We make clamps for welding fixtures and sell them through dealers to body shops and fixture builders. They need a pneumatic power clamp: an air cylinder swings an arm that presses car-body sheets together while they are welded. Dealers stock one clamp for many stations, so the user must be able to set the opening angle without opening the mechanism, and to take the arm off.

The clamp must stay shut when the air fails, and a fitter must then be able to free it by hand. An open arm must not drop when the air fails, in any mounting position. The clamp reports open and closed to the controller. It works in weld spatter and gets no service grease. We plan 4,000 a year.

| Need | Target or limit |
|---|---|
| Size class | 63: 1,560 N thrust at 5 bar |
| Air | 5 bar, 6 at most; two G1/4 ports |
| Clamping torque at 5 bar | 380 N m |
| Holding torque, closed, no air | 1,500 N m |
| Opening angle | any from 5 to 135° |
| Full swing | at most 1.2 s |
| Contour block on the arm | 2 kg |
| Life | 3 million cycles |
| Body without arm and pivot ends | 60 wide, 150 front to rear, 370 high (mm) |
| Width over the arm | 95 mm |
| Mass with arm | 6.5 kg |
| Signals | 24 V DC, one 4-pin M12 plug, A-coded |
| Front and rear mounting | four M8 on 30 x 32 mm, 8 H7 dowels between; brackets 55 mm high |
| Side mounting | M10 and 10 H7 on opposite diagonals of 50 x 45 mm; 12 mm key |
| Contour block's holes | 6 H7 and 9 mm in turn, 90 to 135 mm from the pivot at 15 pitch; pad offset 45 mm to the front |

# The design

**What the torques ask for**

A plain crank would need a lever of 380 N m / 1,560 N = 244 mm, which a body 150 mm deep cannot hold. The gearing must therefore rise steeply at the end of the swing. The 1,500 N m must be held with no air, so it has to go into the housing and not into the piston.

| Choice | Option | At the brief's limits | Result |
|---|---|---|---|
| Cylinder | round, 63 bore | 63 + 2 x 3 wall = 69 mm wide | over 60 |
| | round, 54 bore | 2,290 mm², 1,145 N at 5 bar | too weak |
| | flat oval, 79 x 42 | 3,125 mm², 1,562 N | chosen |
| Drive | plain crank | 244 mm lever | no room |
| | toggle | locks past its dead point | chosen |
| Fork guide | sliding shoes | 0.1 x 13.6 kN = 1,360 N of friction | uses up the thrust |
| | needle rollers | rolling | chosen |
| Angle setting | stop screw under the cylinder | 66 mm of travel: 329 + 66 = 395 mm high | over 370 |
| | screw between rod and fork | inside | chosen |

**A toggle that passes its dead point**

The piston lifts a fork. A 34 mm link runs from the fork to a 28 mm crank on the arm shaft, 34 mm in front of the rod. When the arm is closed, the link lies level. The fork then goes 1 mm further, and load on the arm can only press the fork upward.

The link carries 380 / 0.028 = 13.6 kN when clamping and 1,500 / 0.028 = 54 kN when holding. Without friction, 1,560 N reaches 13.6 kN when the fork is 3.9 mm short of the dead point, with the arm 0.46° from closed. Friction of 0.1 in the crank pin costs 0.1 x 13.6 kN x 8 / 34 = 320 N, so the point moves to 3.1 mm.

At the holding torque the locked link pushes the fork up with 54 x 1 / 34 = 1.6 kN. The foot of the release pin takes this against the roof. A hammer blow on that pin drives the fork down 4.5 mm and breaks the lock.

**Keeping 54 kN away from the piston rod**

Two 27 mm rollers on the fork pin carry 27 kN each into the rear wall. On bare aluminium, 27 kN over 13.4 mm of roller line gives about 1,700 MPa, so they run on hardened strips. Each roller has 36 needles with a static rating of 29 kN. Two drawn-cup needle bearings carry the shaft, with at most 27 kN each against about 32.

A hardened plate in the front wall stops the crank. It is chosen at assembly from graded thicknesses, so that the lock presses on it with 0.04 mm.

**Any angle, set from below**

The oval bore keeps the piston from turning, and the link keeps the fork from turning. The rod turns in the piston, and its M10 x 1 spindle screws into the fork. About 66 turns cover 5 to 135°, with a hard stop at each end. The user takes off the bottom closure and turns the rod with an 8 mm hexagon key.

At 135° the bare arm passes the housing's nose with only about 4 mm. Anything taller on the pad's rear face, even a screw head near the nose, would strike it, and the pad would strike a rear bracket deeper than about 19 mm. So we deliver the clamp set to 105°. The pad's 9 mm holes are counterbored from the rear, 15 mm wide and 9 deep, which sinks the 8 mm head of an M8 cap screw and its 0.8 mm washer. When a force at the pad's end, 144 mm from the pivot, makes up the 1,500 N m, it bends the pad at the upper counterbore with 1,500 x 24 / 144 = 250 N m. That gives an estimated 240 MPa, against a yield of about 600.

**When the air fails**

A sprung poppet behind the lower port opens at 2.5 bar and otherwise lets no air in, so an open arm hangs on the vacuum under the piston. A check valve beside it lets air out, so no trapped pressure works against the release pin. A floating ring and a 1.2 mm throttle cushion about the last 9 mm of the opening stroke.

**Pieces at 4,000 a year**

| Pieces | Material | Process and what it asks of the shape |
|---|---|---|
| Two shells | 7075-T6 | forged with draft, then milled; the joint lies in the plane of the linkage |
| Drive shaft | 16MnCr5 | forged, turned, milled, case-hardened, ground |
| Link, rollers | 16MnCr5 | cut from plate or turned; case-hardened, ground |
| Both pins, pin caps | 100Cr6 | turned, hardened, ground |
| Wear strips, crank stop | tool steel O1 | hardened, ground flat |
| Fork | C45 | milled; ears induction-hardened |
| Rod, spindle | C45 | turned; rod ground and chromed |
| Release pin | 42CrMo4 | turned, hardened |
| Head, bottom, closure, piston | 6061-T6 | milled |
| Tube | 6063-T6 | extruded oval, sawn, ends milled, anodised |
| Poppet, valve plug, pointer | brass C360 | turned |
| Guide bush | phosphor bronze | turned |
| Piston and shaft seals | NBR | moulded |
| Arm | 42CrMo4 | investment cast, quenched and tempered; seats, pad and holes milled |
| Arm caps | C45 | milled, hardened |
| Carrier, block, elbow | PBT-GF30 | injection moulded with draft |
| LED window; trip cam | PC; acetal | injection moulded |
| Slot pane; angle scale | PC; aluminium 5052-H32 | cut from sheet |
| Valve spring; LED board | stainless steel 304; FR4 | coiled; etched and assembled |

Bearings, needles, screws, rod and cushion seals, O-rings, check valve, switches and M12 plug are bought.

**One cassette for the signals**

A moulded carrier closes the rear slot. It holds two inductive switches and, in a block screwed to it, a board with two LEDs and the M12 plug. One target pin sits on the fork. The other sits on a cam that rides on the rod, so the open signal is right at every angle. All leads stay inside the cassette, and none crosses a moving joint.

**Assembly and service**

1. Build rod, piston, head, spindle, fork, link and shaft into one train.
2. Lay it in one shell with the strips, stop and release pin; close the other with three M6 screws.
3. Push the tube over the piston, add the bottom, and tighten four M6 x 120 screws from below.
4. Fit closure, cassette, shaft seals and arm.

The arm comes off with four M8 screws, the cassette with one M5, once any rear bracket is off.

**Check against the brief**

| Target | Verdict |
|---|---|
| 1,560 N at 5 bar | met: 3,125 mm² x 0.5 N/mm² = 1,562 N, before seal friction |
| Ports, plug, 24 V | met: two G1/4; M12 with 4 pins, A-coded; switches for 10 to 30 V |
| Air at 6 bar | not shown: the bending of the tube's flat 3 mm walls has to be worked out |
| Open and closed signals | to be tested: "closed" must come on within the 1 mm past the dead point |
| 380 N m | to be tested; by statics reached 3.1 mm before the dead point |
| 1,500 N m, no air | missed: needles at an estimated 5,100 MPa against the usual 4,000; to be tested with new rollers, see below |
| 5 to 135° | met with the bare arm, and with the block's screw heads sunk in the pad; missed at 135° with 4 mm or more behind the pad, or a rear bracket deeper than 19 mm |
| Swing 1.2 s | to be tested: 80 mm at 80 mm/s is 1.0 s |
| Open arm stays up, 2 kg block | to be tested at 105°; missed near 135° and with the closure off |
| Freed by hand | to be tested |
| 3 million cycles, weld spatter, no service grease | to be tested |
| Body 60 x 150 x 370 | met: 54 x 136 x 329, release pin up |
| 95 over the arm | met: 83 over the screw heads |
| 6.5 kg | met: 5.6 kg |
| Mounting and pad holes | met: front and rear M8 and 8 H7 on 30 x 32 mm, in recesses 55 high; side M10 and 10 H7 on 50 x 45 mm, 12 mm key; pad 9 mm at 90 and 120, 6 H7 at 105 and 135, its rear face 45 mm to the front |

The weak spots are these:

- **Holding torque.** The roller is a free ring, so its top needle bears more than the rating supposes: an estimated 5,100 MPa of contact against the usual 4,000. 1,500 N m is an overload at rest, not in each cycle, but thicker rings and longer needles must still bring the contact under 4,000. The 6 mm of spare width alone only give 5,100 x √(13.8 / 16.8) = 4,620, and the shaft's bearings are 2 mm from the rings, so the shaft must move forward, and up by as much to keep the arm clear of the nose. The shells reach an estimated 430 MPa at the strip's wall, and forged 7075-T6 guarantees a yield of only about 440, so that wall must become thicker. The core of the shaft's squares reaches 510 against 590. Both stresses must be worked out in detail before release.
- **Open arm.** Arm and block pull with about 3.4 N m at worst. At 105° the fork's lever is 25.5 mm, so the vacuum must hold 133 N of a possible 312. The air left under the piston has to expand first, so the arm sags a little even there. At 135° the lever is only 10.7 mm and 318 N would be needed, so the arm drops until the lever has grown enough. With the closure off there is no vacuum at all. A sprung catch in the cylinder bottom must hold the landed rod against well over 318 N, the more so with the shaft moved forward, and snap in and out well under the 1,462 - 318 = 1,144 N that 5 bar on the rod's side leave beyond the load; its hold at 135° with the closure off, and its wear, have to be tested.

None of these changes is in the model that follows. All of them hold up the release, and so does a question to the buyer: are rear brackets up to 19 mm deep enough at 135°?

design.py (build123d, millimetres) builds the pieces and their assembly, and ends with product, the parts list, where each made piece names the folder of its shop programs. Its other words: bodies: what moves as one, the first standing still; joins: how the copies of a body hold; joints: a tree, each at 0 in the pose drawn; after: joints that move first; holds_by: the pair that keeps a setting, or hand, or load; stops: copies that meet at the end of a range; loops: pins that close a linkage; couples: gears, screws, belts and cables; followers: pushed along until they touch; springs: their two ends; cables: drawn only; order: each copy with the way it comes from, and how far; show: about six seconds of the product at work; stands: false if it is held, hung or bolted down; mounted: what a wall, door or bench holds; limbs: a latch, tab or flap that bends as part of its piece; yearly: how many are made in a year; spec: the ratings, loads, sizes and flows of such a product; drives: what moves each axis; tools: tool points with their payload. Part 1 of 2:

FILE: design.py
"""Pneumatic toggle power clamp, size 63: oval cylinder, stepless opening angle, forked arm, inductive cassette.

x runs from the front to the rear, y along the arm shaft, z up; the piston rod is the z axis.
The shells and the cassette have their origin on the rod's axis at the height of the shaft.
"""
import math
from collections import namedtuple

from build123d import *


UP = (Align.CENTER, Align.CENTER, Align.MIN)
DOWN = (Align.CENTER, Align.CENTER, Align.MAX)
LOW = (Align.MIN, Align.MIN, Align.MIN)
ROOT2 = math.sqrt(2)

# ---- Holes: size, its depth, the drill that goes before and its depth, the mouth's chamfer, the pitch of a thread
Bore = namedtuple("Bore", "d depth drill deep mouth pitch", defaults=(None,))
POINT = 140
SIDE_THREAD = Bore(10, 14.3, 8.5, 16.6, 0.5, 1.5)  # 12 of full thread, and the tap's lead beyond it
SIDE_DOWEL = Bore(10, 12, 9.7, 13, 0.5)
END_THREAD = Bore(8, 14, 6.8, 16, 0.5, 1.25)  # 12 of full thread, and the tap's lead beyond it
END_DOWEL = Bore(8, 12, 7.8, 13, 0.5)
SHELL_THREAD = Bore(6, 13.5, 5, 16, 0.4, 1)
TIE_THREAD = Bore(6, 19, 5, 21, 0.4, 1)
CASSETTE_THREAD = Bore(5, 6.5, 4.2, 7.8, 0.3, 0.8)
CLOSURE_THREAD = Bore(4, 6, 3.3, 7.2, 0.3, 0.7)
CAP_THREAD = Bore(8, 14, 6.8, 16.5, 0.3, 1.25)
ROD_THREAD = Bore(10, 16, 8.5, 19, 0.5, 1.5)
TIP_THREAD = Bore(5, 10, 4.2, 11.5, 1.5, 0.8)
POINTER_SEAT = Bore(2.98, 4, 2.8, 4.6, 0.3)
TARGET_SEAT = Bore(3.98, 4, 3.8, 4.6, 0.3)

# ---- Toggle
SHAFT_X, SHAFT_Z = -34, 262.5
CRANK, LINK = 28, 34
OVER_CENTRE = 1  # the fork's travel past the dead point
RELEASE_LIFT = 4.5  # the fork's last travel, which lifts the release pin
LEAST_ANGLE, MOST_ANGLE = 5, 135  # the range of the adjustment
SET_ANGLE = 105
PIN_BORE, PIN_PLAY, PIN_PRESS, PIN_EDGE = 16, 0.03, 0.02, 0.5  # both pins are pressed into the link, and turn in crank and fork
PIN_D = PIN_BORE - PIN_PLAY
CRANK_PIN_L, GREASE_GROOVE = 25.6, (15.4, 3.5, 1.5)  # the groove: diameter, from the end, width
FORK_PIN_L, PIN_SOCKET = 42.3, (6, 5, 0.3)
PIN_CAP, PIN_CAP_STUB = (21, 0.8), (5.9, 4.5)
LINK_T, LINK_EYE, LINK_WAIST, LINK_SLOT = 9, 11, 19, 9.3
LINK_BORE, LINK_MOUTH, FORK_BORE, FORK_MOUTH = PIN_D - PIN_PRESS, 0.4, 16.03, 0.4
ROLLER_D, ROLLER_W, ROLLER_EDGE, ROLLER_Y = 27, 14, 0.3, 7.07
NEEDLE_D, NEEDLE_L, NEEDLE_COUNT = 1.5, 13.8, 36
ROLLER_BORE = PIN_D + 2 * NEEDLE_D + 0.01


def fork_height(angle):
    """Height of the fork pin over the shaft when the arm is open by this angle."""
    a = math.radians(angle)
    return CRANK * math.cos(a) - math.sqrt(LINK**2 - (SHAFT_X + CRANK * math.sin(a)) ** 2)


LOCKED = CRANK + OVER_CENTRE
POSE = LOCKED - RELEASE_LIFT
POSE_SPAN = math.hypot(SHAFT_X, POSE)
POSE_ANGLE = math.degrees(math.atan2(-SHAFT_X, POSE) - math.acos((CRANK**2 + POSE_SPAN**2 - LINK**2) / (2 * CRANK * POSE_SPAN)))
CRANK_PIN = (SHAFT_X + CRANK * math.sin(math.radians(POSE_ANGLE)), CRANK * math.cos(math.radians(POSE_ANGLE)))
OPEN = fork_height(SET_ANGLE) - POSE
WIDEST, NARROWEST = (fork_height(a) - fork_height(SET_ANGLE) for a in (MOST_ANGLE, LEAST_ANGLE))  # the fork's travel on the spindle

# ---- Drive shaft
JOURNAL_D, JOURNAL_END, JOURNAL_LEAD = 30, 28.95, 1  # the shoulders leave 0.1 in the arm's fork
SQUARE, SQUARE_EASE, SHAFT_END = 22, 29, 41  # 22 h9
CRANK_HALF, CRANK_HUB, CRANK_EYE, CRANK_CORNER = 13, 17, 15.5, 8
CRANK_SLOT_FLOOR, CRANK_MOUTH, STOP_FACE, STOP_FACE_FROM = 10, 0.5, 14.5, 18

# ---- Shells
HALF, HEAD_HALF, RAMP_HALF, RAMP_TOP = 27, 25.7, 26.3, -21
FOOT, SHOULDER, RECESS_H, TOP = -153.5, -36.5, 55, 59.5
FRONT, REAR, MOUNT_X, HEAD_FRONT, EDGE, EDGE_OFF, EDGE_L = -54, 53, 47, -59.5, 1.5, 0.6, 54.6
LEDGE = SHOULDER - RECESS_H
HEAD_DRAFT, HEAD_SLOPE, HEAD_REAR = 4, 15, 20.5
NOSE_X, NOSE_ROOT, NOSE_TIP = 53.5, -23.5, -28.5
SIDE_X, SIDE_ROWS = 25, (-55, -100)  # 50 x 45: M10 and 10 H7 on opposite diagonals
KEY_Z, KEY_W, KEY_DEPTH = -78.5, 12, 3.5  # 12 N9
END_Y, END_PITCH, END_TOP = 15, 32, SHOULDER - 11  # 30 x 32: M8, with 8 H7 between
NAME_PANEL, NAME_PANEL_AT, NAME_PANEL_DEPTH = (42, 9, 1.5), (-1, -43.5), 1
MARK_ANGLES, MARK_FROM, MARK_TO, MARK_W, MARK_DEPTH = range(30, 166, 15), 31, 35, 1, 0.4
DOWELS, DOWEL_D, DOWEL_TIGHT, DOWEL_FREE, DOWEL_MOUTH = ((25, 17), (-35, -147.5)), 6, 5.98, 6.02, 0.4
SHELL_SCREWS, SHELL_SCREW_SEAT, SHELL_COUNTERBORE, M6_CLEAR = ((25, 4.5), (-40, -32), (-36, -128.5)), 18.5, 11, 6.6
STRIP, STRIP_Z, STRIP_T = (3, 22.1, 37), 19, 2.96  # the seat's width, depth and length
STRIP_ROOT, STRIP_RELIEF = 1, (4.4, 7.2)  # the radius at the wall's foot; room for the cutter's shank
CAVITY_DEPTH, ROOF, FLOOR, CAVITY_FRONT, CAVITY_REAR, SHANK_ROOM = 13.1, 48, -146, -53, ROLLER_D / 2 + STRIP_T, -16
STRIP_X, HAUNCH = CAVITY_REAR - STRIP[0] / 2, (11.5, 37.5)  # the haunch ties the rear wall into the roof
SLOT_HALF, POINTER_ROOM, POINTER_ROOF = 8, 39.5, -16
RELIEF_SIZE, RELIEF_AT, RELIEF_DEPTH = (30, 76, 6), (-25, -82), 7
TRACK_PLAY, TRACK_DEPTH, TRACK_ENDS, TRACK_CORNER = 0.1, 21.4, (-65, 43), 9
LANE_W, LANE_DEPTH = 22, 22.1  # for the fork pin's cap
STOP, STOP_Z, STOP_SEAT, STOP_PRELOAD = (4.8, 34, 14), 27, 17.1, 0.04  # the seat takes every grade of the stop
STOP_T = SHAFT_X - STOP_FACE - CAVITY_FRONT + STOP_PRELOAD
SET_SCREW_Y, SET_SCREW_Z, SET_SCREW_MOUTH = 18, 28, 8
SET_SCREW, SET_SCREW_FLOOR = (6, 8), 25.5
BEARING_D, BEARING_SEAT, BEARING_W, BEARING_Y = 37, 36.96, 12, 13.4  # F-3012 in a bore R6
BEARING_MOUTH, BEARING_ROOM = 0.5, 39
SEAL_GRIP, SEAL_PRESS, SEAL_HUB, SEAL_LIP = 0.3, 0.3, (33.4, 2.4), (33.8, 35.2)
RELEASE_D, RELEASE_HEAD, RELEASE_FOOT_D = 8, (12, 2.2), 16
CASSETTE_SCREW, CASSETTE_HOLE = (-15, -147.5), (6.3, 5.3)  # a slot, by which the closed switch is set

# ---- Cylinder: a flat oval of 79 x 42 has the area of a 63 bore, 3125 mm2; 1560 N at 5 bar
CAP_L, CAP_W, CAP_EDGE = 106, 53, 0.4
BOTTOM_H, TUBE_SHOWN, HEAD_H = 29, 55, 25
HEAD_Z = BOTTOM_H + TUBE_SHOWN
OVAL_STRAIGHT, BORE_R, SLEEVE_R = (49, 12), 15, 16.2  # the straights along x and y, and the corners' radii
TUBE_L, TUBE_W = 98, 48
SLEEVE_PLAY, SLEEVE_EDGE, SEAL_LEAD, SEAL_LEAD_ANGLE = 0.02, 0.2, 1.8, 20
POCKET_R, RING_SEAT_R, RING_SEAT_H, RING_SEAT_MOUTH, CORD = 16.3, 17.4, 2, 0.4, 1.5
CHAMBER_FLOOR, HEAD_POCKET, SLEEVE_DOWN, SLEEVE_UP = 21, 23.2, 7.8, 22.4
FLOOR_RECESS = (40, 0.5)  # lets the air under the landed piston
TIE_X, TIE_Y, NOTCH = 44, 21, (38, 16, 7, 3)
PORT_D, PORT_DRILL, PORT_PITCH, PORT_MOUTH, PORT_Y = 13.16, 11.8, 1.337, 0.4, -10  # G1/4
PORT_THREAD, PORT_DEPTH, PORT_FACE, HEAD_PORT_Z = 15, 17.2, (21, 0.2), 12.5  # ISO 1179-1: 12 of full thread, and room for a stud as long
BOTTOM_PORT_Z = 13.5  # 1 under the cap's middle, to pass below the tube's seat
SCALLOP_D, SCALLOP_H, SCALLOP_AT = 20, 10, (31, -12)  # leads the air over the tube's end
CHANNEL_D, CHANNEL_Y, CHANNEL_Z, CHANNEL_END, THROTTLE_D, THROTTLE_X = 4, -7.9, 11.6, 5, 1.2, 16
VENT_SEAT, VENT_L, VENT_WALL, VENT_BORE, VENT_BALL, VENT_BALL_AT = (6, 5), 8, 0.6, 2.6, 3.5, 2.6
VENT_X, VENT_LIFT = CAP_L / 2 - PORT_DEPTH - VENT_SEAT[1], VENT_L - VENT_WALL - VENT_BALL / 2 - VENT_BALL_AT
VALVE_AT, VALVE_BORE, VALVE_MOUTH, VALVE_ROOF, VALVE_LIFT = (24.5, -14.5), 11, 0.4, 12.2, 1.2
VALVE_SEAT, VALVE_SEAT_TOP, INLET_D, INLET_Y, INLET_Z = 6.5, 18, 3, -13.2, 16.2
POPPET_L, POPPET_BODY, POPPET_NOSE, POPPET_GROOVE, SEAT_DISC, SEAT_DISC_ROOM = 7.1, 4.8, 9.7, (9.25, 2.9, 1.4), (8.4, 1), 8.5
VALVE_PLUG_H, VALVE_VENT, SPRING_ROOM, SPRING_DEPTHS = 3.5, 1.5, 5, (1.8, 3.5)
SPRING_D, SPRING_WIRE, SPRING_COILS, SPRING_FREE = 4.7, 0.6, 4.5, 8.2  # 6 N shut, three times the O-ring's drag
POPPET_Z, SPRING_Z, SPRING_L = VALVE_PLUG_H + VALVE_LIFT, VALVE_PLUG_H - SPRING_DEPTHS[0], VALVE_LIFT + sum(SPRING_DEPTHS)
SPIGOT_D, SPIGOT_H, SPIGOT_PLAY, SPIGOT_EDGE, SPIGOT_ROOM = 40, 8.5, 0.06, 0.8, 8.8
GLAND_D, GLAND_LIP, GLAND_MOUTH, ROD_CLEAR, ROD_SEAL_H = 22, 1.2, 0.5, 16.5, 4
BUSH_BORE, BUSH_D, BUSH_H, BUSH_EDGE = 16.06, GLAND_D + 0.06, 5, 0.3  # pressing closes the bore by 0.04
CLOSURE_W, CLOSURE_ROOM, CLOSURE_T, CLOSURE_SCREW_Y, CLOSURE_HOLE, CLOSURE_SEAT = 35, 35.4, 8, 21, (4.5, 8), 2.8
CUSHION_BORE, CUSHION_EDGE, CUSHION_ROOF, CUSHION_MOUTH, CUSHION_SEAL = 25, 0.4, 14, 21, (25, 3.2)
CUSHION_GROOVE, CUSHION_SEAT = (26.2, 3.6), 15.5
BYPASS_W, BYPASS_R, BYPASS_FLOOR, BYPASS_ANGLES = 4, 13, 17.5, (45, 135)
PLUNGER_ROOM = (21.5, 4)
CLOSURE_GROOVE = (28, 32, 1.15)
PISTON_T, PISTON_HUB, PISTON_R, PISTON_GROOVE_R, PISTON_GROOVE_W = 9, (19.6, 3), BORE_R - 0.15, BORE_R - 3, 3.2
PISTON_GROOVE_Z = (PISTON_T + PISTON_HUB[1]) / 2
PISTON_EDGE, PISTON_MOUTH, PISTON_ROOT, CLIP_ROOM = 0.3, 0.6, 1.5, (26, 1.5)
ROD_D, ROD_PLAY, ROD_L, ROD_HEAD_D, ROD_HEAD_H = 16, 0.06, 100, 20, 13
ROD_SOCKET, ROD_SOCKET_PLAY, ROD_SOCKET_ROOM = (8, 7), 0.1, 9  # for an 8 mm hexagon key
ROD_RING_GROOVE, ROD_CLIP_GROOVE = (13.6, 2.8, 2), (15.2, PISTON_T - CLIP_ROOM[1], 1.1)  # diameter, from, width
STUB_L, DETENT_AF, DETENT_H, COLLAR_AF, COLLAR_H = 14, 12, 3, 16, 2.5
SPINDLE_D, SPINDLE_PITCH, TIP_SCREW = 10, 1, (10, 11.2)  # M10 x 1; length and head of the stop screw
FORK_W, FORK_TOP, FORK_CORNER, FORK_SLOT_FLOOR, FORK_THREAD_L, FORK_CLEAR = 24, 14, 6, 13, 10, 11.5
EAR_HALF, EAR_ROOT = 7, 14
ROD_LOW = CHAMBER_FLOOR - PISTON_HUB[1]
FORK_L = round(SHAFT_Z + fork_height(MOST_ANGLE) - (ROD_LOW + ROD_L + DETENT_H + COLLAR_H), 1)
TIP_MOUTH = TIP_THREAD.d + 2 * TIP_THREAD.mouth
SPINDLE_L = round(NARROWEST - WIDEST + FORK_THREAD_L - (SPINDLE_D - TIP_MOUTH) / 2, 2)  # at the least angle the stop screw's head meets the fork's thread
SPINDLE_TOP = DETENT_H + COLLAR_H + SPINDLE_L
POINTER_DROP, POINTER_D, POINTER_L = 50, 3.2, 30
TARGET_DROP, TARGET_D, PINS_Y = 75, 4, 1.5  # the targets pass the switches at 0.8
CAM_T, CAM_TAIL, CAM_FINGER, CAM_PIN_Z, CAM_HOLE = 2.8, 22, (4, 8, 15), 11, 3.9
CAM_FRAME, CAM_RAIL, CAM_NOSE, CAM_PLAY = (25, 23.4, 1), 2.4, 4.4, 0.15
CAM_ROOT, CAM_LEAF, CAM_TIP = 10, 1.6, -4.5
PISTON_Z = ROD_LOW - OPEN

# ---- Arm
ARM_L, PAD_OFFSET, PAD_T, PAD_W = 144, 45, 27, 22
PAD_HOLES, PAD_PITCH, PAD_MOUTH = (6, 9, 6, 9), 15, 0.3  # 6 H7 and 9, two pairs at 30
PAD_SINK = (15, 9)  # takes an M8 cap screw's head and washer, which would strike the housing's nose
PAD_FIRST = ARM_L - 9
LEG_IN, LEG_OUT, BRIDGE = 29, SHAFT_END, (77, 94)
LEG_CAST, LEG_LAND = 28.4, 20  # the legs' inner faces are milled round the square
LAND, LAND_FROM, JAW_HALF, KNEE, KNEE_SLOPE, ARM_EDGE = 1.5, 73, 27, 51, 19, 1.2
CAP_HALF, CAP_SEAT, CAP_HUMP, CAP_GAP, CAP_SCREW, CAP_CLEAR = 26.5, 17, (12, 26.5), 1, 20.5, 8.4
M8_WASHER, M6_WASHER = (8.4, 13, 0.8), (6.4, 10, 0.7)

# ---- Cassette
FLANGE_T, FLANGE_HALF, FLANGE_NOTCH, FLANGE_Z = 3, 26.5, 8.6, (-152.5, -94.5)
FLANGE_X = REAR + FLANGE_T
FLANGE_SEAM, CHEEK_Y = (0.4, 0.2), 6.5
RAIL_X, RAIL_T, RAIL_HALF, RAIL_TOP, RAIL_STEP, RAIL_DRAFT = 43.5, 2, SLOT_HALF - 0.05, SHOULDER - 0.5, -102, 0.4
WEB_X, WEB_Y, WEB_FOOT = 24, -5.9, -145
SWITCH, SWITCH_REACH = (16, 4.7, 8), 3.5  # it answers when a target is so near its middle
SWITCH_Y = WEB_Y - 0.1 + SWITCH[1] / 2
CLOSED_SWITCH_Z = CRANK + OVER_CENTRE / 2 - TARGET_DROP + SWITCH_REACH  # comes on past the dead point
OPEN_SWITCH_Z = ROD_LOW + ROD_L + CAM_PIN_Z - SHAFT_Z
BLOCK_Y, BLOCK_Z, BLOCK_H, BLOCK_WALL = (-23, 9), (-124, -106.5), 19, 1.6
BLOCK_MID = sum(BLOCK_Z) / 2
BLOCK_SCREW, BLOCK_BOSS, BLOCK_SINK = (0, -118.5), 7.5, 2.4
INSERT_SEAT = (5, 7)
LENS_Y, LENS_D, LENS, LENS_BULGE, LENS_SEAT, LENS_BOSS = -14.5, 10, (12, 13.6, 0.5), 1.8, 0.8, 0.7
LEAD_WINDOW, LEAD_WINDOW_AT = (8.4, 4, 1.5), (-1.2, -110.5)
SWIVEL, SWIVEL_X, SWIVEL_EDGE = (17, 14.5, 17), 66.5, 0.8
TONGUE_END, TONGUE_W, TONGUE_PLAY, TONGUE_FLANGE, TONGUE_TAPER = 69.3, 10.5, 0.1, (13.4, 1.4), 3
LEAD_HOLE, LEAD_HOLE_X = 6, 65
SWIVEL_Y = BLOCK_Y[1] + SWIVEL[1] / 2
PLUG_NECK, PLUG_NECK_L, PLUG_L, PLUG_PINS = 11, 5, 18, 2.5
BOARD, BOARD_X, BOARD_LEDGE = (28, 13.6, 1), 69.5, 1.1
BOARD_Y = sum(BLOCK_Y) / 2
PAD_PITCH_WIRE = 2
PLUG_PADS = [(11.5 - k * PAD_PITCH_WIRE, 4.2) for k in range(4)]
CLOSED_PADS = [(-1.6 + k * PAD_PITCH_WIRE, 4.2) for k in range(3)]
OPEN_PADS = [(0.8, -3.6 + k * PAD_PITCH_WIRE) for k in range(3)]
SCALE, SCALE_FOOT, TICK = (7, 64, 0.6), -101.4, (1.5, 6.9, 0.3)
PANE, PANE_Y, SLIT, SLIT_AT = (13.8, SCALE[1], 0.5), -7.5, (5, 62.6, 1), (2, -69.8)


# ---------------------------------------------------------------- Sketches and cutters that several pieces share
def outline(plane, corners):
    """A polygon on a plane; a third number rounds that corner."""
    with BuildSketch(plane) as shape:
        Polygon(*[c[:2] for c in corners], align=None)
        for u, v, *radius in corners:
            if radius:
                fillet(shape.vertices().sort_by_distance((u, v, 0))[0], radius[0])
    return shape.sketch


def panel(plane, at, size):
    """A rectangle (width, height, corner radius) about a point."""
    with BuildSketch(plane) as shape:
        with Locations(at):
            RectangleRounded(*size)
    return shape.sketch


def slot(plane, at, length, width, angle=0):
    with BuildSketch(plane) as shape:
        with Locations(at):
            SlotOverall(length, width, rotation=angle)
    return shape.sketch


def oval(radius, z=0):
    return panel(Plane.XY.offset(z), (0, 0), (*[straight + 2 * radius for straight in OVAL_STRAIGHT], radius))


def hexagon(across, z=0):
    with BuildSketch(Plane.XY.offset(z)) as shape:
        RegularPolygon(across / 2, 6, major_radius=False)
    return shape.sketch


def turned(profile):
    """A body of revolution about z from its (radius, z) corners."""
    with BuildPart() as body:
        revolve(outline(Plane.XZ, profile), Axis.Z)
    return body.part


def point_height(d):
    return d / 2 / math.tan(math.radians(POINT / 2))


def blind(b):
    """The room of a tapped or reamed blind hole, from z = 0 down."""
    r = b.d / 2
    return turned([(0, 0), (r + b.mouth, 0), (r, -b.mouth), (r, -b.depth), (b.drill / 2, -b.depth), (b.drill / 2, -b.deep), (0, -b.deep - point_height(b.drill))])


def through(d, depth, mouth, far=0):
    """The room of a through hole with its chamfers, from z = 0 down."""
    r = d / 2
    end = [(r, far - depth), (r + far, -depth)] if far else [(r, -depth)]
    return turned([(0, 0), (r + mouth, 0), (r, -mouth), *end, (0, -depth)])


def sink(room, normal, *places):
    """Takes a hole's room out of the piece at each place on a face."""
    with Locations(*[Plane(origin=p, z_dir=normal) for p in places]):
        add(room, mode=Mode.SUBTRACT)


def ring(inner, outer, height, edge=0):
    r, R = inner / 2, outer / 2
    if not edge:
        return turned([(r, 0), (R, 0), (R, height), (r, height)])
    return turned([(r + edge, 0), (R - edge, 0), (R, edge), (R, height - edge), (R - edge, height), (r + edge, height), (r, height - edge), (r, edge)])


def pin(d, length, edge):
    r = d / 2
    return turned([(0, 0), (r - edge, 0), (r, edge), (r, length - edge), (r - edge, length), (0, length)])


# ---------------------------------------------------------------- Housing
def head_outline(down_to):
    """The forged head at the joint face, carried on down to a height under the shoulder."""
    root = HEAD_REAR + (TOP - NOSE_ROOT) * math.tan(math.radians(HEAD_SLOPE))
    return [(HEAD_FRONT, down_to), (NOSE_X, down_to), (NOSE_X, NOSE_TIP, 6), (root, NOSE_ROOT, 8), (HEAD_REAR, TOP, 20), (HEAD_FRONT, TOP, 15)]


def cavity_outline():
    haunch = [(CAVITY_REAR, HAUNCH[1], 5.2), (HAUNCH[0], ROOF, 5.2)]
    return outline(Plane.XZ, [(SHANK_ROOM, FLOOR, 6.5), (CAVITY_REAR, FLOOR, 6.5), *haunch, (CAVITY_FRONT, ROOF, 10), (CAVITY_FRONT, -8, 19), (SHANK_ROOM, -45, 10)])


def cassette_slot():
    return outline(Plane.XZ, [(0, FLOOR), (REAR + 12, FLOOR), (REAR + 12, SHOULDER), (POINTER_ROOM, SHOULDER, 2), (POINTER_ROOM, POINTER_ROOF, 6.5), (0, POINTER_ROOF)])


def track_outline():
    """The roller's groove. Its rear wall is flush with the wear strip, whose upper end stands behind the slanted corner."""
    low, high = TRACK_ENDS
    front, rear, step = -ROLLER_D / 2 - TRACK_PLAY, ROLLER_D / 2, STRIP_Z - (STRIP[2] + STRIP[0]) / 2
    return outline(Plane.XZ, [(front, low, 6.5), (rear, low, 6.5), (rear, step), (STRIP_X, step), (STRIP_X, high - TRACK_CORNER), (STRIP_X - TRACK_CORNER, high, 6.5), (front, high, 12)])


def lane_outline():
    low, high = fork_height(MOST_ANGLE), LOCKED
    return slot(Plane.XZ, (0, (low + high) / 2), high - low + LANE_W, LANE_W, 90)


def strip_seat(width, x=STRIP_X):
    return slot(Plane.XZ, (x, STRIP_Z), STRIP[2] + width, width, 90)


def strip_room():
    """Round at the foot of the wall that takes the thrust, and square at the lip that keeps the strip."""
    width, depth, _ = STRIP
    with BuildPart() as room:
        extrude(strip_seat(width), depth)
        fillet(room.faces().sort_by(Axis.Y)[0].edges(), STRIP_ROOT)
        extrude(strip_seat(width - STRIP_ROOT, STRIP_X - STRIP_ROOT / 2), depth)
        extrude(strip_seat(STRIP_RELIEF[0]), STRIP_RELIEF[1])
    return room.part


def stop_seat():
    return slot(Plane.XZ, (CAVITY_FRONT + STOP[0] / 2, STOP_Z), STOP[2] + STOP[0], STOP[0], 90)


def angle_marks():
    """The two ends of each tick round the shaft, as (x, z)."""
    return [[(SHAFT_X + r * math.sin(math.radians(a)), r * math.cos(math.radians(a))) for r in (MARK_FROM, MARK_TO)] for a in MARK_ANGLES]


def side_holes():
    """Places (x, z) of the side's threads and of its dowel holes."""
    top, low = SIDE_ROWS
    return [(SIDE_X, top), (-SIDE_X, low)], [(-SIDE_X, top), (SIDE_X, low)]


def end_holes():
    """Heights of the threads and of the dowel hole in the front and rear mounting faces."""
    return [END_TOP, END_TOP - END_PITCH], [END_TOP - END_PITCH / 2]


def shell_body():
    """What both shells share; it lies on the -y side of the joint face."""
    with BuildPart() as shell:
        extrude(outline(Plane.XZ, head_outline(SHOULDER - 10)), HALF, taper=HEAD_DRAFT)
        flank = [(0, SHOULDER), (0, TOP + 1), (-HEAD_HALF, TOP + 1), (-HEAD_HALF, RAMP_TOP), (-RAMP_HALF, SHOULDER)]
        extrude(outline(Plane.YZ, flank), 70, both=True, mode=Mode.INTERSECT)
        lower = [(FRONT, FOOT), (REAR, FOOT), (REAR, LEDGE - EDGE), (REAR - EDGE, LEDGE), (MOUNT_X, LEDGE), (MOUNT_X, SHOULDER),
                 (-MOUNT_X, SHOULDER), (-MOUNT_X, LEDGE), (FRONT + EDGE, LEDGE), (FRONT, LEDGE - EDGE)]
        extrude(outline(Plane.XZ, lower), HALF)
        for end in (1, -1):  # the chamfers of the mounting faces run out before the shoulders
            rim = slot(Plane.XZ.offset(HALF), (end * (MOUNT_X + EDGE_OFF), LEDGE + RECESS_H / 2), EDGE_L, 2 * (EDGE + EDGE_OFF), 90)
            extrude(rim, -EDGE - EDGE_OFF / 2, taper=45, mode=Mode.SUBTRACT)

        # Outside: key groove, name panel, angle marks and the mounting holes of three faces
        with Locations((0, -HALF, KEY_Z)):
            Box(2 * REAR, 2 * KEY_DEPTH, KEY_W, mode=Mode.SUBTRACT)
        extrude(panel(Plane.XZ.offset(HALF), NAME_PANEL_AT, NAME_PANEL), -NAME_PANEL_DEPTH, mode=Mode.SUBTRACT)
        for angle, (a, b) in zip(MARK_ANGLES, angle_marks()):
            middle = ((a[0] + b[0]) / 2, (a[1] + b[1]) / 2)
            extrude(slot(Plane.XZ.offset(HEAD_HALF - MARK_DEPTH), middle, MARK_TO - MARK_FROM + MARK_W, MARK_W, 90 - angle), 2, mode=Mode.SUBTRACT)
        for kind, places in zip((SIDE_THREAD, SIDE_DOWEL), side_holes()):
            sink(blind(kind), (0, -1, 0), *[(x, -HALF, z) for x, z in places])
        for end in (1, -1):
            for kind, heights in zip((END_THREAD, END_DOWEL), end_holes()):
                sink(blind(kind), (end, 0, 0), *[(end * MOUNT_X, -END_Y, z) for z in heights])
        sink(blind(TIE_THREAD), (0, 0, -1), *[(x, -TIE_Y, FOOT) for x in (TIE_X, -TIE_X)])

        # Inside: rooms for the linkage and the cassette, the roller's track, seats of strip and stop
        extrude(cavity_outline(), CAVITY_DEPTH, mode=Mode.SUBTRACT)
        extrude(cassette_slot(), SLOT_HALF, mode=Mode.SUBTRACT)
        extrude(panel(Plane.XZ, RELIEF_AT, RELIEF_SIZE), RELIEF_DEPTH, mode=Mode.SUBTRACT)
        extrude(track_outline(), TRACK_DEPTH, mode=Mode.SUBTRACT)
        extrude(lane_outline(), LANE_DEPTH, mode=Mode.SUBTRACT)
        add(strip_room(), mode=Mode.SUBTRACT)
        extrude(stop_seat(), STOP_SEAT, mode=Mode.SUBTRACT)
        sink(through(BEARING_SEAT, HALF, BEARING_MOUTH), (0, 1, 0), (SHAFT_X, -CAVITY_DEPTH, 0))
        with Locations(Location((SHAFT_X, 0, 0), (90, 0, 0))):  # the boring head's way through the front wall
            Cylinder(BEARING_ROOM / 2, CAVITY_DEPTH, align=UP, mode=Mode.SUBTRACT)
        with Locations((0, 0, FOOT)):
            Cylinder(SPIGOT_D / 2, SPIGOT_ROOM, align=UP, mode=Mode.SUBTRACT)
        with Locations((0, 0, ROOF - 1)):
            Cylinder(RELEASE_D / 2, TOP - ROOF + 2, align=UP, mode=Mode.SUBTRACT)
        with Locations(Location((CAVITY_REAR - 1, -SET_SCREW_Y, SET_SCREW_Z), (0, 90, 0))):
            Cylinder(SET_SCREW[0] / 2, 20, align=UP, mode=Mode.SUBTRACT)
        with Locations(Location((SET_SCREW_FLOOR, -SET_SCREW_Y, SET_SCREW_Z), (0, 90, 0))):
            Cylinder(SET_SCREW_MOUTH / 2, 20, align=UP, mode=Mode.SUBTRACT)
    return shell.part


def make_threaded_shell():
    with BuildPart() as shell:
        add(shell_body())
        sink(through(DOWEL_TIGHT, HALF, DOWEL_MOUTH), (0, 1, 0), *[(x, 0, z) for x, z in DOWELS])
        sink(blind(SHELL_THREAD), (0, 1, 0), *[(x, 0, z) for x, z in SHELL_SCREWS])
        sink(blind(CASSETTE_THREAD), (1, 0, 0), (REAR, *CASSETTE_SCREW))
    return shell.part


def make_cover_shell():
    with BuildPart() as shell:
        add(shell_body())
        mirror(about=Plane.XZ, mode=Mode.REPLACE)
        sink(through(DOWEL_FREE, HALF, DOWEL_MOUTH), (0, -1, 0), *[(x, 0, z) for x, z in DOWELS])
        with Locations(*[Location((x, HALF, z), (-90, 0, 0)) for x, z in SHELL_SCREWS]):
            CounterBoreHole(M6_CLEAR / 2, SHELL_COUNTERBORE / 2, HALF - SHELL_SCREW_SEAT)
    return shell.part


def make_wear_strip():
    """Takes the toggle's thrust from a roller into the rear wall. Its set screw, turned in until it touches, only keeps it from rattling."""
    with BuildPart() as strip:
        with BuildSketch():
            Rectangle(STRIP[2] - 0.4, STRIP[1] - 0.1)
        extrude(amount=STRIP_T)
        chamfer(strip.edges().filter_by(Axis.X).group_by(Axis.Z)[0], STRIP_ROOT)
    return strip.part


def make_crank_stop():
    """Ground from 4.4 to 4.7 in steps of 0.02, and chosen at assembly so that the locked toggle presses the crank on it."""
    with BuildPart() as stop:
        Box(STOP[2] - 0.4, STOP[1] - 0.2, STOP_T, align=UP)
        chamfer(stop.edges().filter_by(Axis.Z), 1)
    return stop.part


def release_profile():
    foot, neck = ROOF - LOCKED - FORK_TOP, TOP - POSE - FORK_TOP
    r, head, base = RELEASE_D / 2 - 0.1, RELEASE_HEAD[0] / 2, RELEASE_FOOT_D / 2
    top = neck + RELEASE_HEAD[1]
    return [(0, 0), (base - 0.5, 0), (base, 0.5), (base, foot), (r, foot), (r, neck), (head, neck), (head, top - 0.5), (head - 0.5, top), (0, top)]


def make_release_pin():
    """The fork lifts it until its foot meets the roof; a blow on its head breaks the lock."""
    return turned(release_profile())


# ---------------------------------------------------------------- Toggle
def crank_outline(crest=0):
    """With a crest, the top has the forging's draft."""
    top = CRANK + CRANK_EYE
    half = [(CRANK_EYE, 0), (CRANK_EYE, top - CRANK_CORNER), (CRANK_EYE - CRANK_CORNER, top)]
    with BuildSketch(Plane.XZ) as shape:
        Polygon(*half, *[(0, top + crest)] * bool(crest), *[(-x, z) for x, z in reversed(half)], align=None)
        Circle(CRANK_HUB)
        fillet(shape.vertices().filter_by(lambda v: 1 < v.Y < CRANK_HUB), 6)
    return shape.sketch


def journal_profile():
    """The journal's chamfer leads bearing, seal and the arm's legs on."""
    r, eased = JOURNAL_D / 2 - 0.005, SQUARE_EASE / 2
    lead = [(r, JOURNAL_END - JOURNAL_LEAD), (r - JOURNAL_LEAD, JOURNAL_END), (r - JOURNAL_LEAD, JOURNAL_END + JOURNAL_LEAD), (eased, JOURNAL_END + JOURNAL_LEAD)]
    return [(0, CRANK_HALF), (r, CRANK_HALF), *lead, (eased, SHAFT_END - 0.5), (eased - 0.5, SHAFT_END), (0, SHAFT_END)]


def make_drive_shaft():
    with BuildPart() as shaft:
        extrude(crank_outline(), CRANK_HALF)
        with Locations(Rotation(90, 0, 0)):
            add(turned(journal_profile()))
        with BuildSketch(Plane.XZ.offset(JOURNAL_END)):
            Circle(JOURNAL_D)
            Rectangle(SQUARE, SQUARE, mode=Mode.SUBTRACT)
        extrude(amount=SHAFT_END - JOURNAL_END, mode=Mode.SUBTRACT)
        mirror(about=Plane.XZ)
        with Locations((0, 0, CRANK_SLOT_FLOOR)):
            Box(3 * CRANK_HUB, LINK_SLOT, 2 * CRANK, align=UP, mode=Mode.SUBTRACT)
        with Locations((-STOP_FACE - 5, 0, STOP_FACE_FROM)):
            Box(10, 2 * CRANK_HALF + 2, CRANK, align=UP, mode=Mode.SUBTRACT)
        sink(through(PIN_BORE, 2 * CRANK_HALF, CRANK_MOUTH), (0, 1, 0), (0, CRANK_HALF, CRANK))
    return shaft.part


def make_shaft_seal():
    """Turns with the journal, between bearing and arm. Its skirt wipes the cup's face, and keeps the grease in and the spatter out."""
    bore, hub, back = JOURNAL_D / 2 - SEAL_GRIP, SEAL_HUB[0] / 2, JOURNAL_END - 0.1 - BEARING_Y - BEARING_W
    lip = [(d / 2, -SEAL_PRESS) for d in SEAL_LIP]
    return turned([(bore, back - SEAL_HUB[1]), (hub - 0.4, back - SEAL_HUB[1]), *lip, (hub, back), (bore, back)])


def link_outline():
    with BuildSketch() as shape:
        with Locations((0, 0), (LINK, 0)):
            Circle(LINK_EYE)
        Rectangle(LINK, LINK_WAIST, align=(Align.MIN, Align.CENTER))
        fillet(shape.vertices().filter_by(lambda v: abs(abs(v.Y) - LINK_WAIST / 2) < 0.01), 10)
    return shape.sketch


def make_link():
    with BuildPart() as link:
        extrude(link_outline(), LINK_T)
        sink(through(LINK_BORE, LINK_T, LINK_MOUTH), (0, 0, 1), (0, 0, LINK_T), (LINK, 0, LINK_T))
    return link.part


def make_crank_pin():
    """Phosphated; each groove holds grease for one ear of the crank."""
    d, start, width = GREASE_GROOVE
    with BuildPart() as body:
        add(pin(PIN_D, CRANK_PIN_L, PIN_EDGE))
        with Locations((0, 0, start), (0, 0, CRANK_PIN_L - start - width)):
            add(ring(d, PIN_BORE + 1, width), mode=Mode.SUBTRACT)
    return body.part


def make_fork_pin():
    """The raceway of both rollers' needles."""
    d, deep, mouth = PIN_SOCKET
    socket = turned([(0, 0), (d / 2 + mouth, 0), (d / 2, -mouth), (d / 2, -deep), (0, -deep - point_height(d))])
    with BuildPart() as body:
        add(pin(PIN_D, FORK_PIN_L, PIN_EDGE))
        sink(socket, (0, 0, 1), (0, 0, FORK_PIN_L))
        sink(socket, (0, 0, -1), (0, 0, 0))
    return body.part


def pin_cap_profile():
    (d, t), (stub, length) = PIN_CAP, PIN_CAP_STUB
    return [(0, -length), (stub / 2 - 0.4, -length), (stub / 2, 0.4 - length), (stub / 2, 0), (d / 2, 0), (d / 2, t - 0.3), (d / 2 - 0.3, t), (0, t)]


def make_pin_cap():
    """The hard end face for a roller and its needles; the fork's ear is the other."""
    return turned(pin_cap_profile())


def make_roller():
    return ring(ROLLER_BORE, ROLLER_D, ROLLER_W, ROLLER_EDGE)


def spindle_room():
    """Drilled from the fork's head; the drill's cone ends the thread."""
    point = FORK_THREAD_L - FORK_L - point_height(SPINDLE_D)
    return turned([(0, point), (FORK_CLEAR / 2, point + point_height(FORK_CLEAR)), (FORK_CLEAR / 2, FORK_TOP), (0, FORK_TOP)])


def make_fork():
    """Origin on its pin. The spindle screws into the foot of the long shank."""
    side = FORK_W / 2
    with BuildPart() as fork:
        corners = [(-side, -FORK_L), (side, -FORK_L), (side, FORK_TOP - FORK_CORNER), (side - FORK_CORNER, FORK_TOP), (FORK_CORNER - side, FORK_TOP), (-side, FORK_TOP - FORK_CORNER)]
        extrude(outline(Plane.XZ, corners), side, both=True)
        with Locations((0, 0, -FORK_SLOT_FLOOR)):
            Box(2 * FORK_W, LINK_SLOT, FORK_L, align=UP, mode=Mode.SUBTRACT)
        with Locations((0, side, -EAR_ROOT), (0, -side, -EAR_ROOT)):  # the ears are set back for the rollers
            Box(2 * FORK_W, 2 * (side - EAR_HALF), FORK_L, align=UP, mode=Mode.SUBTRACT)
        sink(through(FORK_BORE, 2 * EAR_HALF, FORK_MOUTH), (0, 1, 0), (0, EAR_HALF, 0))
        sink(through(SPINDLE_D, FORK_THREAD_L + 1, FORK_MOUTH), (0, 0, -1), (0, 0, -FORK_L))
        add(spindle_room(), mode=Mode.SUBTRACT)
        sink(blind(POINTER_SEAT), (1, 0, 0), (side, PINS_Y, -POINTER_DROP))
        sink(blind(TARGET_SEAT), (1, 0, 0), (side, PINS_Y, -TARGET_DROP))
    return fork.part


def pointer_profile():
    seat, r, neck = POINTER_SEAT.d / 2 + 0.01, POINTER_D / 2, POINTER_SEAT.depth + 0.5
    return [(0, 0), (seat - 0.3, 0), (seat, 0.6), (seat, neck), (r, neck + 0.5), (r, POINTER_L - 4), (0.4, POINTER_L), (0, POINTER_L)]


def make_pointer():
    """Shows the opening angle on the scale; brass, so that the switches don't answer to it."""
    return turned(pointer_profile())


def make_trip_cam():
    """Rides on the rod and trips the open switch at any setting. Its frame is closed round the spindle's hexagon, on which two leaves click; its tail runs in the rear slot."""
    flat, corner, guide = DETENT_AF / 2 - 0.04, DETENT_AF / math.sqrt(3) + CAM_PLAY, SLOT_HALF - 0.2
    rail, front = CAM_FRAME[1] / 2 - CAM_RAIL, CAM_RAIL - CAM_FRAME[0] / 2
    window = [(corner, CAM_NOSE), (CAM_ROOT, CAM_NOSE, 0.5), (CAM_ROOT, flat, 0.5), (CAM_TIP, flat), (CAM_TIP, flat + CAM_LEAF), (CAM_ROOT, flat + CAM_LEAF, 0.5),
              (CAM_ROOT, rail, 0.5), (front, rail, 1), (front, CAM_NOSE, 1), (-corner, CAM_NOSE)]
    with BuildPart() as cam:
        extrude(panel(Plane.XY, (0, 0), CAM_FRAME), CAM_T)
        Box(CAM_TAIL, 2 * guide, CAM_T, align=(Align.MIN, Align.CENTER, Align.MIN))
        extrude(outline(Plane.XY, window + [(x, -y, *radius) for x, y, *radius in reversed(window)]), CAM_T, both=True, mode=Mode.SUBTRACT)
        extrude(panel(Plane.XY.offset(CAM_T), (CAM_TAIL - CAM_FINGER[0] / 2, PINS_Y), (*CAM_FINGER[:2], 1)), CAM_FINGER[2] - CAM_T, taper=1)
        with Locations(Location((CAM_ROOT, PINS_Y, CAM_PIN_Z), (0, 90, 0))):
            Cylinder(CAM_HOLE / 2, CAM_TAIL, align=UP, mode=Mode.SUBTRACT)
    return cam.part


# ---------------------------------------------------------------- Cylinder
def spindle_profile():
    stub, r, collar, top = ROD_THREAD.d / 2, SPINDLE_D / 2, COLLAR_AF / math.sqrt(3) - 0.2, DETENT_H + COLLAR_H
    return [(0, -STUB_L), (stub - 1, -STUB_L), (stub, 1 - STUB_L), (stub, -3), (stub - 1.1, -3), (stub - 1.1, 0), (collar, 0), (collar, top),
            (r - 0.7, top), (r - 0.7, top + 2), (r, top + 2), (r, SPINDLE_TOP - 0.7), (r - 0.7, SPINDLE_TOP), (0, SPINDLE_TOP)]


def make_spindle():
    """Origin on the rod's top face. A spanner on the collar draws its stub tight in the rod, with thread locker, so that the two turn as one."""
    with BuildPart() as spindle:
        add(turned(spindle_profile()))
        for across, height in ((DETENT_AF, DETENT_H), (COLLAR_AF, DETENT_H + COLLAR_H)):
            with BuildSketch():
                Circle(COLLAR_AF)
                add(hexagon(across), mode=Mode.SUBTRACT)
            extrude(amount=height, mode=Mode.SUBTRACT)
        sink(blind(TIP_THREAD), (0, 0, 1), (0, 0, SPINDLE_TOP))
    return spindle.part


def rod_profile():
    r, head = (ROD_D - ROD_PLAY) / 2, ROD_HEAD_D / 2
    return [(0, -ROD_HEAD_H), (head - 1, -ROD_HEAD_H), (head, 3 - ROD_HEAD_H), (head, 0), (r, 0), (r, ROD_L - 1.5), (r - 0.5, ROD_L), (0, ROD_L)]


def make_piston_rod():
    """Origin under the piston. The head is the cushion's plunger and takes the adjusting key."""
    with BuildPart() as rod:
        add(turned(rod_profile()))
        for d, z, width in (ROD_RING_GROOVE, ROD_CLIP_GROOVE):
            with Locations((0, 0, z)):
                add(ring(d, ROD_HEAD_D, width), mode=Mode.SUBTRACT)
        sink(blind(ROD_THREAD), (0, 0, 1), (0, 0, ROD_L))
        across, depth = ROD_SOCKET
        extrude(hexagon(across + ROD_SOCKET_PLAY, -ROD_HEAD_H), depth, mode=Mode.SUBTRACT)
        with Locations((0, 0, -ROD_HEAD_H)):  # room for the broach's chips
            add(turned([(0, 0), (across / 2, 0), (across / 2, ROD_SOCKET_ROOM), (0, ROD_SOCKET_ROOM + point_height(across))]), mode=Mode.SUBTRACT)
    return rod.part


def make_piston():
    """Origin under its hub, which sinks into the cushion's mouth."""
    hub, rim = PISTON_HUB
    with BuildPart() as piston:
        extrude(oval(PISTON_R, rim), PISTON_T - rim)
        chamfer(piston.edges().filter_by(Plane.XY), PISTON_EDGE)
        Cylinder(hub / 2, rim, align=UP)
        fillet(piston.edges().filter_by(GeomType.CIRCLE).filter_by(lambda e: math.isclose(e.radius, hub / 2)).sort_by(Axis.Z)[-1], PISTON_ROOT)
        with BuildSketch(Plane.XY.offset(PISTON_GROOVE_Z)):
            add(oval(BORE_R))
            add(oval(PISTON_GROOVE_R), mode=Mode.SUBTRACT)
        extrude(amount=PISTON_GROOVE_W / 2, both=True, mode=Mode.SUBTRACT)
        sink(through(ROD_D, PISTON_T, PISTON_MOUTH), (0, 0, -1), (0, 0, 0))
        with Locations((0, 0, PISTON_T)):
            Cylinder(CLIP_ROOM[0] / 2, CLIP_ROOM[1], align=DOWN, mode=Mode.SUBTRACT)
    return piston.part


def oval_ring(section):
    """A ring of this section, drawn on XZ at the corners' radius, run round the oval."""
    with BuildPart() as seal:
        for k in range(4):
            across, along = OVAL_STRAIGHT[::-1 if k % 2 else 1]
            with Locations(Rotation(0, 0, 90 * k) * Pos(across / 2, along / 2, 0)):
                add(Solid.revolve(section, 90, Axis.Z))
                add(Solid.extrude(section, (0, -along, 0)))
    return seal.part


def make_piston_seal():
    """A double-acting profile ring; its crown is squeezed 0.5 by the bore."""
    half, shoulder, crown = PISTON_GROOVE_W / 2 - 0.4, BORE_R - 0.6, BORE_R + 0.5
    with BuildSketch(Plane.XZ) as section:
        with BuildLine():
            Polyline((shoulder, half), (PISTON_GROOVE_R, half), (PISTON_GROOVE_R, -half), (shoulder, -half))
            ThreePointArc((shoulder, -half), (crown, 0), (shoulder, half))
        make_face()
    return oval_ring(section.sketch.face())


def make_tube():
    """Origin at the lower shoulder. Its thin ends reach deep into both caps, which gives the 80 mm stroke; the upper one's mouth is wider than the piston's seal."""
    top, flare = TUBE_SHOWN + SLEEVE_UP, SEAL_LEAD * math.tan(math.radians(SEAL_LEAD_ANGLE))
    with BuildPart() as tube:
        extrude(oval(SLEEVE_R - SLEEVE_PLAY, -SLEEVE_DOWN), SLEEVE_DOWN + top)
        ends = tube.edges().group_by(Axis.Z)
        chamfer(ends[0] + ends[-1], SLEEVE_EDGE)
        extrude(slot(Plane.XY, (0, 0), TUBE_L, TUBE_W), TUBE_SHOWN)
        extrude(oval(BORE_R, -SLEEVE_DOWN), SLEEVE_DOWN + top, mode=Mode.SUBTRACT)
        extrude(oval(BORE_R + flare, top), -SEAL_LEAD, taper=SEAL_LEAD_ANGLE, mode=Mode.SUBTRACT)
    return tube.part


def tie_places():
    return [(x, y) for x in (TIE_X, -TIE_X) for y in (TIE_Y, -TIE_Y)]


def port():
    """The room of a G1/4 port: spot face, thread, and the flat-bottomed hole before it."""
    r, drilled, (face, sunk) = PORT_D / 2, PORT_DRILL / 2, PORT_FACE
    return turned([(0, 0), (face / 2, 0), (face / 2, -sunk), (r + PORT_MOUTH, -sunk), (r, -sunk - PORT_MOUTH), (r, -PORT_THREAD), (drilled, -PORT_THREAD), (drilled, -PORT_DEPTH), (0, -PORT_DEPTH)])


def tube_seat(depth):
    """The room of the tube's end and its O-ring, from z = 0 down."""
    with BuildPart() as room:
        extrude(oval(POCKET_R), -depth)
        extrude(oval(RING_SEAT_R), -RING_SEAT_H)
        extrude(oval(RING_SEAT_R + RING_SEAT_MOUTH), -RING_SEAT_MOUTH, taper=45)
    return room.part


def make_cylinder_head():
    with BuildPart() as head:
        Box(CAP_L, CAP_W, HEAD_H, align=UP)
        chamfer(head.edges().filter_by(Axis.Z), CAP_EDGE)
        with Locations((0, 0, HEAD_H)):
            Cylinder((SPIGOT_D - SPIGOT_PLAY) / 2, SPIGOT_H, align=UP)
        chamfer(head.edges().group_by(Axis.Z)[-1], SPIGOT_EDGE)
        with Locations(Rotation(180, 0, 0)):
            add(tube_seat(HEAD_POCKET), mode=Mode.SUBTRACT)
        with Locations((*SCALLOP_AT, HEAD_POCKET)):
            Cylinder(SCALLOP_D / 2, SCALLOP_H, align=DOWN, mode=Mode.SUBTRACT)
        sink(through(GLAND_D, HEAD_H + SPIGOT_H - HEAD_POCKET - GLAND_LIP, GLAND_MOUTH), (0, 0, 1), (0, 0, HEAD_H + SPIGOT_H))
        Hole(ROD_CLEAR / 2)
        with Locations(*tie_places()):
            Hole(M6_CLEAR / 2)
        sink(port(), (1, 0, 0), (CAP_L / 2, PORT_Y, HEAD_PORT_Z))
    return head.part


def make_guide_bush():
    """Guides the rod and shuts the rod seal in."""
    return ring(BUSH_BORE, BUSH_D, BUSH_H, BUSH_EDGE)


def head_notches():
    """The four corners of the bottom's underside in which the tie screws' heads lie."""
    x, y, _, radius = NOTCH
    return [panel(Plane.XY, (a * (x + 15), b * (y + 15)), (30, 30, radius)) for a in (1, -1) for b in (1, -1)]

def make_cylinder_bottom():
    """Air comes in by port, stop valve and channel, lifts the cushion ring and passes the notches over it.

    Going out, it presses the ring on its plain seat, so that only the throttle is left once the rod's head is in the ring.
    What the stop valve would keep leaves by the vent valve, which stands on a shoulder in the channel's mouth.
    """
    with BuildPart() as bottom:
        Box(CAP_L, CAP_W, BOTTOM_H, align=UP)
        chamfer(bottom.edges().filter_by(Axis.Z), CAP_EDGE)
        for notch in head_notches():
            extrude(notch, NOTCH[2], mode=Mode.SUBTRACT)
        Box(CLOSURE_ROOM, 2 * CAP_W, CLOSURE_T, align=UP, mode=Mode.SUBTRACT)
        with Locations((0, 0, BOTTOM_H)):
            add(tube_seat(BOTTOM_H - CHAMBER_FLOOR), mode=Mode.SUBTRACT)
        with Locations((0, 0, CHAMBER_FLOOR)):
            Cylinder(FLOOR_RECESS[0] / 2, FLOOR_RECESS[1], align=DOWN, mode=Mode.SUBTRACT)
        with Locations((0, 0, CUSHION_SEAT)):
            Cylinder(CUSHION_GROOVE[0] / 2, CUSHION_GROOVE[1], align=UP, mode=Mode.SUBTRACT)
        for angle in BYPASS_ANGLES:
            extrude(slot(Plane.XY.offset(BYPASS_FLOOR), (0, 0), 2 * BYPASS_R + BYPASS_W, BYPASS_W, angle), CHAMBER_FLOOR - BYPASS_FLOOR, mode=Mode.SUBTRACT)
        sink(through(CUSHION_BORE, CUSHION_ROOF - CLOSURE_T, CUSHION_EDGE), (0, 0, -1), (0, 0, CLOSURE_T))
        Hole(CUSHION_MOUTH / 2)
        with Locations(*tie_places()):
            Hole(M6_CLEAR / 2)
        sink(blind(CLOSURE_THREAD), (0, 0, -1), *[(0, y, CLOSURE_T) for y in (CLOSURE_SCREW_Y, -CLOSURE_SCREW_Y)])
        sink(port(), (1, 0, 0), (CAP_L / 2, PORT_Y, BOTTOM_PORT_Z))
        with Locations(Location((CHANNEL_END, CHANNEL_Y, CHANNEL_Z), (0, 90, 0))):
            Cylinder(CHANNEL_D / 2, VENT_X - CHANNEL_END, align=UP, mode=Mode.SUBTRACT)
        with Locations(Location((VENT_X, CHANNEL_Y, CHANNEL_Z), (0, 90, 0))):
            Cylinder(VENT_SEAT[0] / 2, VENT_SEAT[1] + 1, align=UP, mode=Mode.SUBTRACT)
        with Locations((THROTTLE_X, CHANNEL_Y, CHANNEL_Z)):
            Cylinder(THROTTLE_D / 2, BOTTOM_H, align=UP, mode=Mode.SUBTRACT)
        sink(blind(Bore(VALVE_BORE, VALVE_ROOF, VALVE_SEAT, VALVE_SEAT_TOP, VALVE_MOUTH)), (0, 0, -1), (*VALVE_AT, 0))
        with Locations(Location((VALVE_AT[0], INLET_Y, INLET_Z), (0, 90, 0))):
            Cylinder(INLET_D / 2, CAP_L / 2 - VALVE_AT[0] - 5, align=UP, mode=Mode.SUBTRACT)
    return bottom.part


def poppet_profile():
    r, nose = VALVE_BORE / 2 - 0.04, POPPET_NOSE / 2
    return [(0, 0), (r, 0), (r, POPPET_BODY), (nose, POPPET_BODY), (nose, POPPET_L), (0, POPPET_L)]


def make_poppet():
    """The stop valve opens at 2.5 bar in the port. With the air gone it lets none in, so the open arm hangs on the vacuum under the piston."""
    d, z, width = POPPET_GROOVE
    with BuildPart() as poppet:
        add(turned(poppet_profile()))
        with Locations((0, 0, z)):
            add(ring(d, VALVE_BORE, width), mode=Mode.SUBTRACT)
        Cylinder(SPRING_ROOM / 2, SPRING_DEPTHS[1], align=UP, mode=Mode.SUBTRACT)
        with Locations((0, 0, POPPET_L)):
            Cylinder(SEAT_DISC_ROOM / 2, SEAT_DISC[1] / 2, align=DOWN, mode=Mode.SUBTRACT)
    return poppet.part


def valve_plug_profile():
    vent, r, room = VALVE_VENT / 2, VALVE_BORE / 2 + 0.015, SPRING_ROOM / 2
    return [(vent, 0), (r, 0), (r, VALVE_PLUG_H - 0.5), (r - 0.2, VALVE_PLUG_H), (room, VALVE_PLUG_H), (room, SPRING_Z), (vent, SPRING_Z)]


def make_valve_plug():
    """Seats the spring, stops the poppet and vents the room behind it; its rim is knurled."""
    return turned(valve_plug_profile())


def make_valve_spring():
    return ring(SPRING_D - 2 * SPRING_WIRE, SPRING_D, SPRING_L)


def make_closure():
    """Comes off for the adjusting key."""
    with BuildPart() as closure:
        Box(CLOSURE_W, CAP_W, CLOSURE_T, align=UP)
        chamfer(closure.edges().filter_by(Axis.Z), CAP_EDGE)
        with Locations((0, 0, CLOSURE_T)):
            Cylinder(PLUNGER_ROOM[0] / 2, PLUNGER_ROOM[1], align=DOWN, mode=Mode.SUBTRACT)
        with Locations((0, 0, CLOSURE_T - CLOSURE_GROOVE[2])):
            add(ring(*CLOSURE_GROOVE), mode=Mode.SUBTRACT)
        with Locations(*[Location((0, y, 0), (180, 0, 0)) for y in (CLOSURE_SCREW_Y, -CLOSURE_SCREW_Y)]):
            CounterBoreHole(CLOSURE_HOLE[0] / 2, CLOSURE_HOLE[1] / 2, CLOSURE_SEAT)
    return closure.part


# ---------------------------------------------------------------- Arm
def jaw(along, out):
    """A point (x, z) from its distances along the diagonal of the square and out from it, toward the cap."""
    return (along + out) / ROOT2, (along - out) / ROOT2


def arm_side(stock=0):
    """The arm seen along the shaft; stock is left on the faces that are milled."""
    back, front, seat = -PAD_OFFSET, -PAD_OFFSET - PAD_T, SQUARE / 2 - stock
    width, vee = JAW_HALF * ROOT2, seat * ROOT2 + stock
    rise = math.tan(math.radians(KNEE_SLOPE))
    crest = (width - KNEE - (back + LAND) * rise) / (1 - rise)
    land = [(back + LAND, ARM_L)] if stock else [(back + LAND, LAND_FROM), (back, LAND_FROM), (back, ARM_L)]
    return outline(Plane.XZ, [(front - stock, ARM_L), (front - stock, BRIDGE[0] + 2 + stock), (front + LAND, BRIDGE[0]), (front + LAND, -width - front - LAND, 16),
                              jaw(-JAW_HALF, stock), jaw(-vee, stock), (-seat, seat), jaw(vee, stock), jaw(JAW_HALF, stock),
                              (crest, width - crest, 14), (back + LAND, KNEE, 14), *land])


def arm_front():
    """The fork seen from the front."""
    half = [(LEG_CAST, BRIDGE[0], BRIDGE[0] - LAND_FROM), (LEG_CAST, -JAW_HALF), (LEG_OUT, -JAW_HALF), (LEG_OUT, BRIDGE[1], 9), (PAD_W / 2, BRIDGE[1], 6), (PAD_W / 2, ARM_L + 1)]
    return outline(Plane.YZ, half + [(-y, *rest) for y, *rest in reversed(half)])


def arm_body(stock=0):
    with BuildPart() as arm:
        extrude(arm_side(stock), LEG_OUT + 1, both=True)
        extrude(arm_front(), ARM_L, both=True, mode=Mode.INTERSECT)
        bridge = split(bisect_by=Plane.XY.offset(LAND_FROM), keep=Keep.TOP, mode=Mode.PRIVATE)
        split(bisect_by=Plane.XY.offset(LAND_FROM), keep=Keep.BOTTOM)
        flanks = arm.edges().filter_by(Plane.XZ).filter_by(lambda e: e.center().Z < LAND_FROM - 1 and math.hypot(e.center().X, e.center().Z) > JAW_HALF)
        fillet(flanks, ARM_EDGE)
        add(bridge)
    return arm.part


def cap_screw_places(out):
    return [(jaw(s, out)[0], y, jaw(s, out)[1]) for y in (-(LEG_IN + LEG_OUT) / 2, (LEG_IN + LEG_OUT) / 2) for s in (CAP_SCREW, -CAP_SCREW)]


def make_arm():
    with BuildPart() as arm:
        add(arm_body())
        with Locations(Rotation(0, 135, 0)):
            Box(4 * JAW_HALF, 2 * LEG_IN, 2 * LEG_LAND, mode=Mode.SUBTRACT)
        for k, d in enumerate(PAD_HOLES):
            sink(through(d, PAD_T, PAD_MOUTH, PAD_MOUTH), (1, 0, 0), (-PAD_OFFSET, 0, PAD_FIRST - k * PAD_PITCH))
        sink(through(*PAD_SINK, PAD_MOUTH), (1, 0, 0), *[(-PAD_OFFSET, 0, PAD_FIRST - k * PAD_PITCH) for k in (1, 3)])
        sink(blind(CAP_THREAD), (1, 0, -1), *cap_screw_places(0))
    return arm.part


def cap_outline():
    vee, (hump, height) = SQUARE / ROOT2, CAP_HUMP
    return outline(Plane.XZ, [(-CAP_HALF, 0), (-vee, 0), (0, vee), (vee - CAP_GAP, CAP_GAP), (CAP_HALF, CAP_GAP), (CAP_HALF, CAP_SEAT),
                              (hump, CAP_SEAT), (hump, height), (-hump, height), (-hump, CAP_SEAT), (-CAP_HALF, CAP_SEAT)])


def make_arm_cap():
    """One leg is drawn tight on the arm; the other keeps a gap, so that its screw clamps the square."""
    with BuildPart() as cap:
        extrude(cap_outline(), (LEG_OUT - LEG_IN) / 2, both=True)
        with Locations((CAP_SCREW, 0), (-CAP_SCREW, 0)):
            Hole(CAP_CLEAR / 2)
    return cap.part


# ---------------------------------------------------------------- Cassette
def rail_side(inner):
    """The rail seen along y; with inner, the web that reaches in to the switches."""
    outer = [(RAIL_X, RAIL_TOP), (RAIL_X + RAIL_T, RAIL_TOP), (RAIL_X + RAIL_T, RAIL_STEP + RAIL_DRAFT), (REAR, RAIL_STEP)]
    if inner:
        return outline(Plane.XZ, [(REAR, WEB_FOOT), (WEB_X, WEB_FOOT + 0.5), (WEB_X, RAIL_TOP - 0.4), *outer])
    return outline(Plane.XZ, [(REAR, RAIL_STEP - RAIL_T), (RAIL_X, RAIL_STEP - RAIL_T + 0.2), *outer])
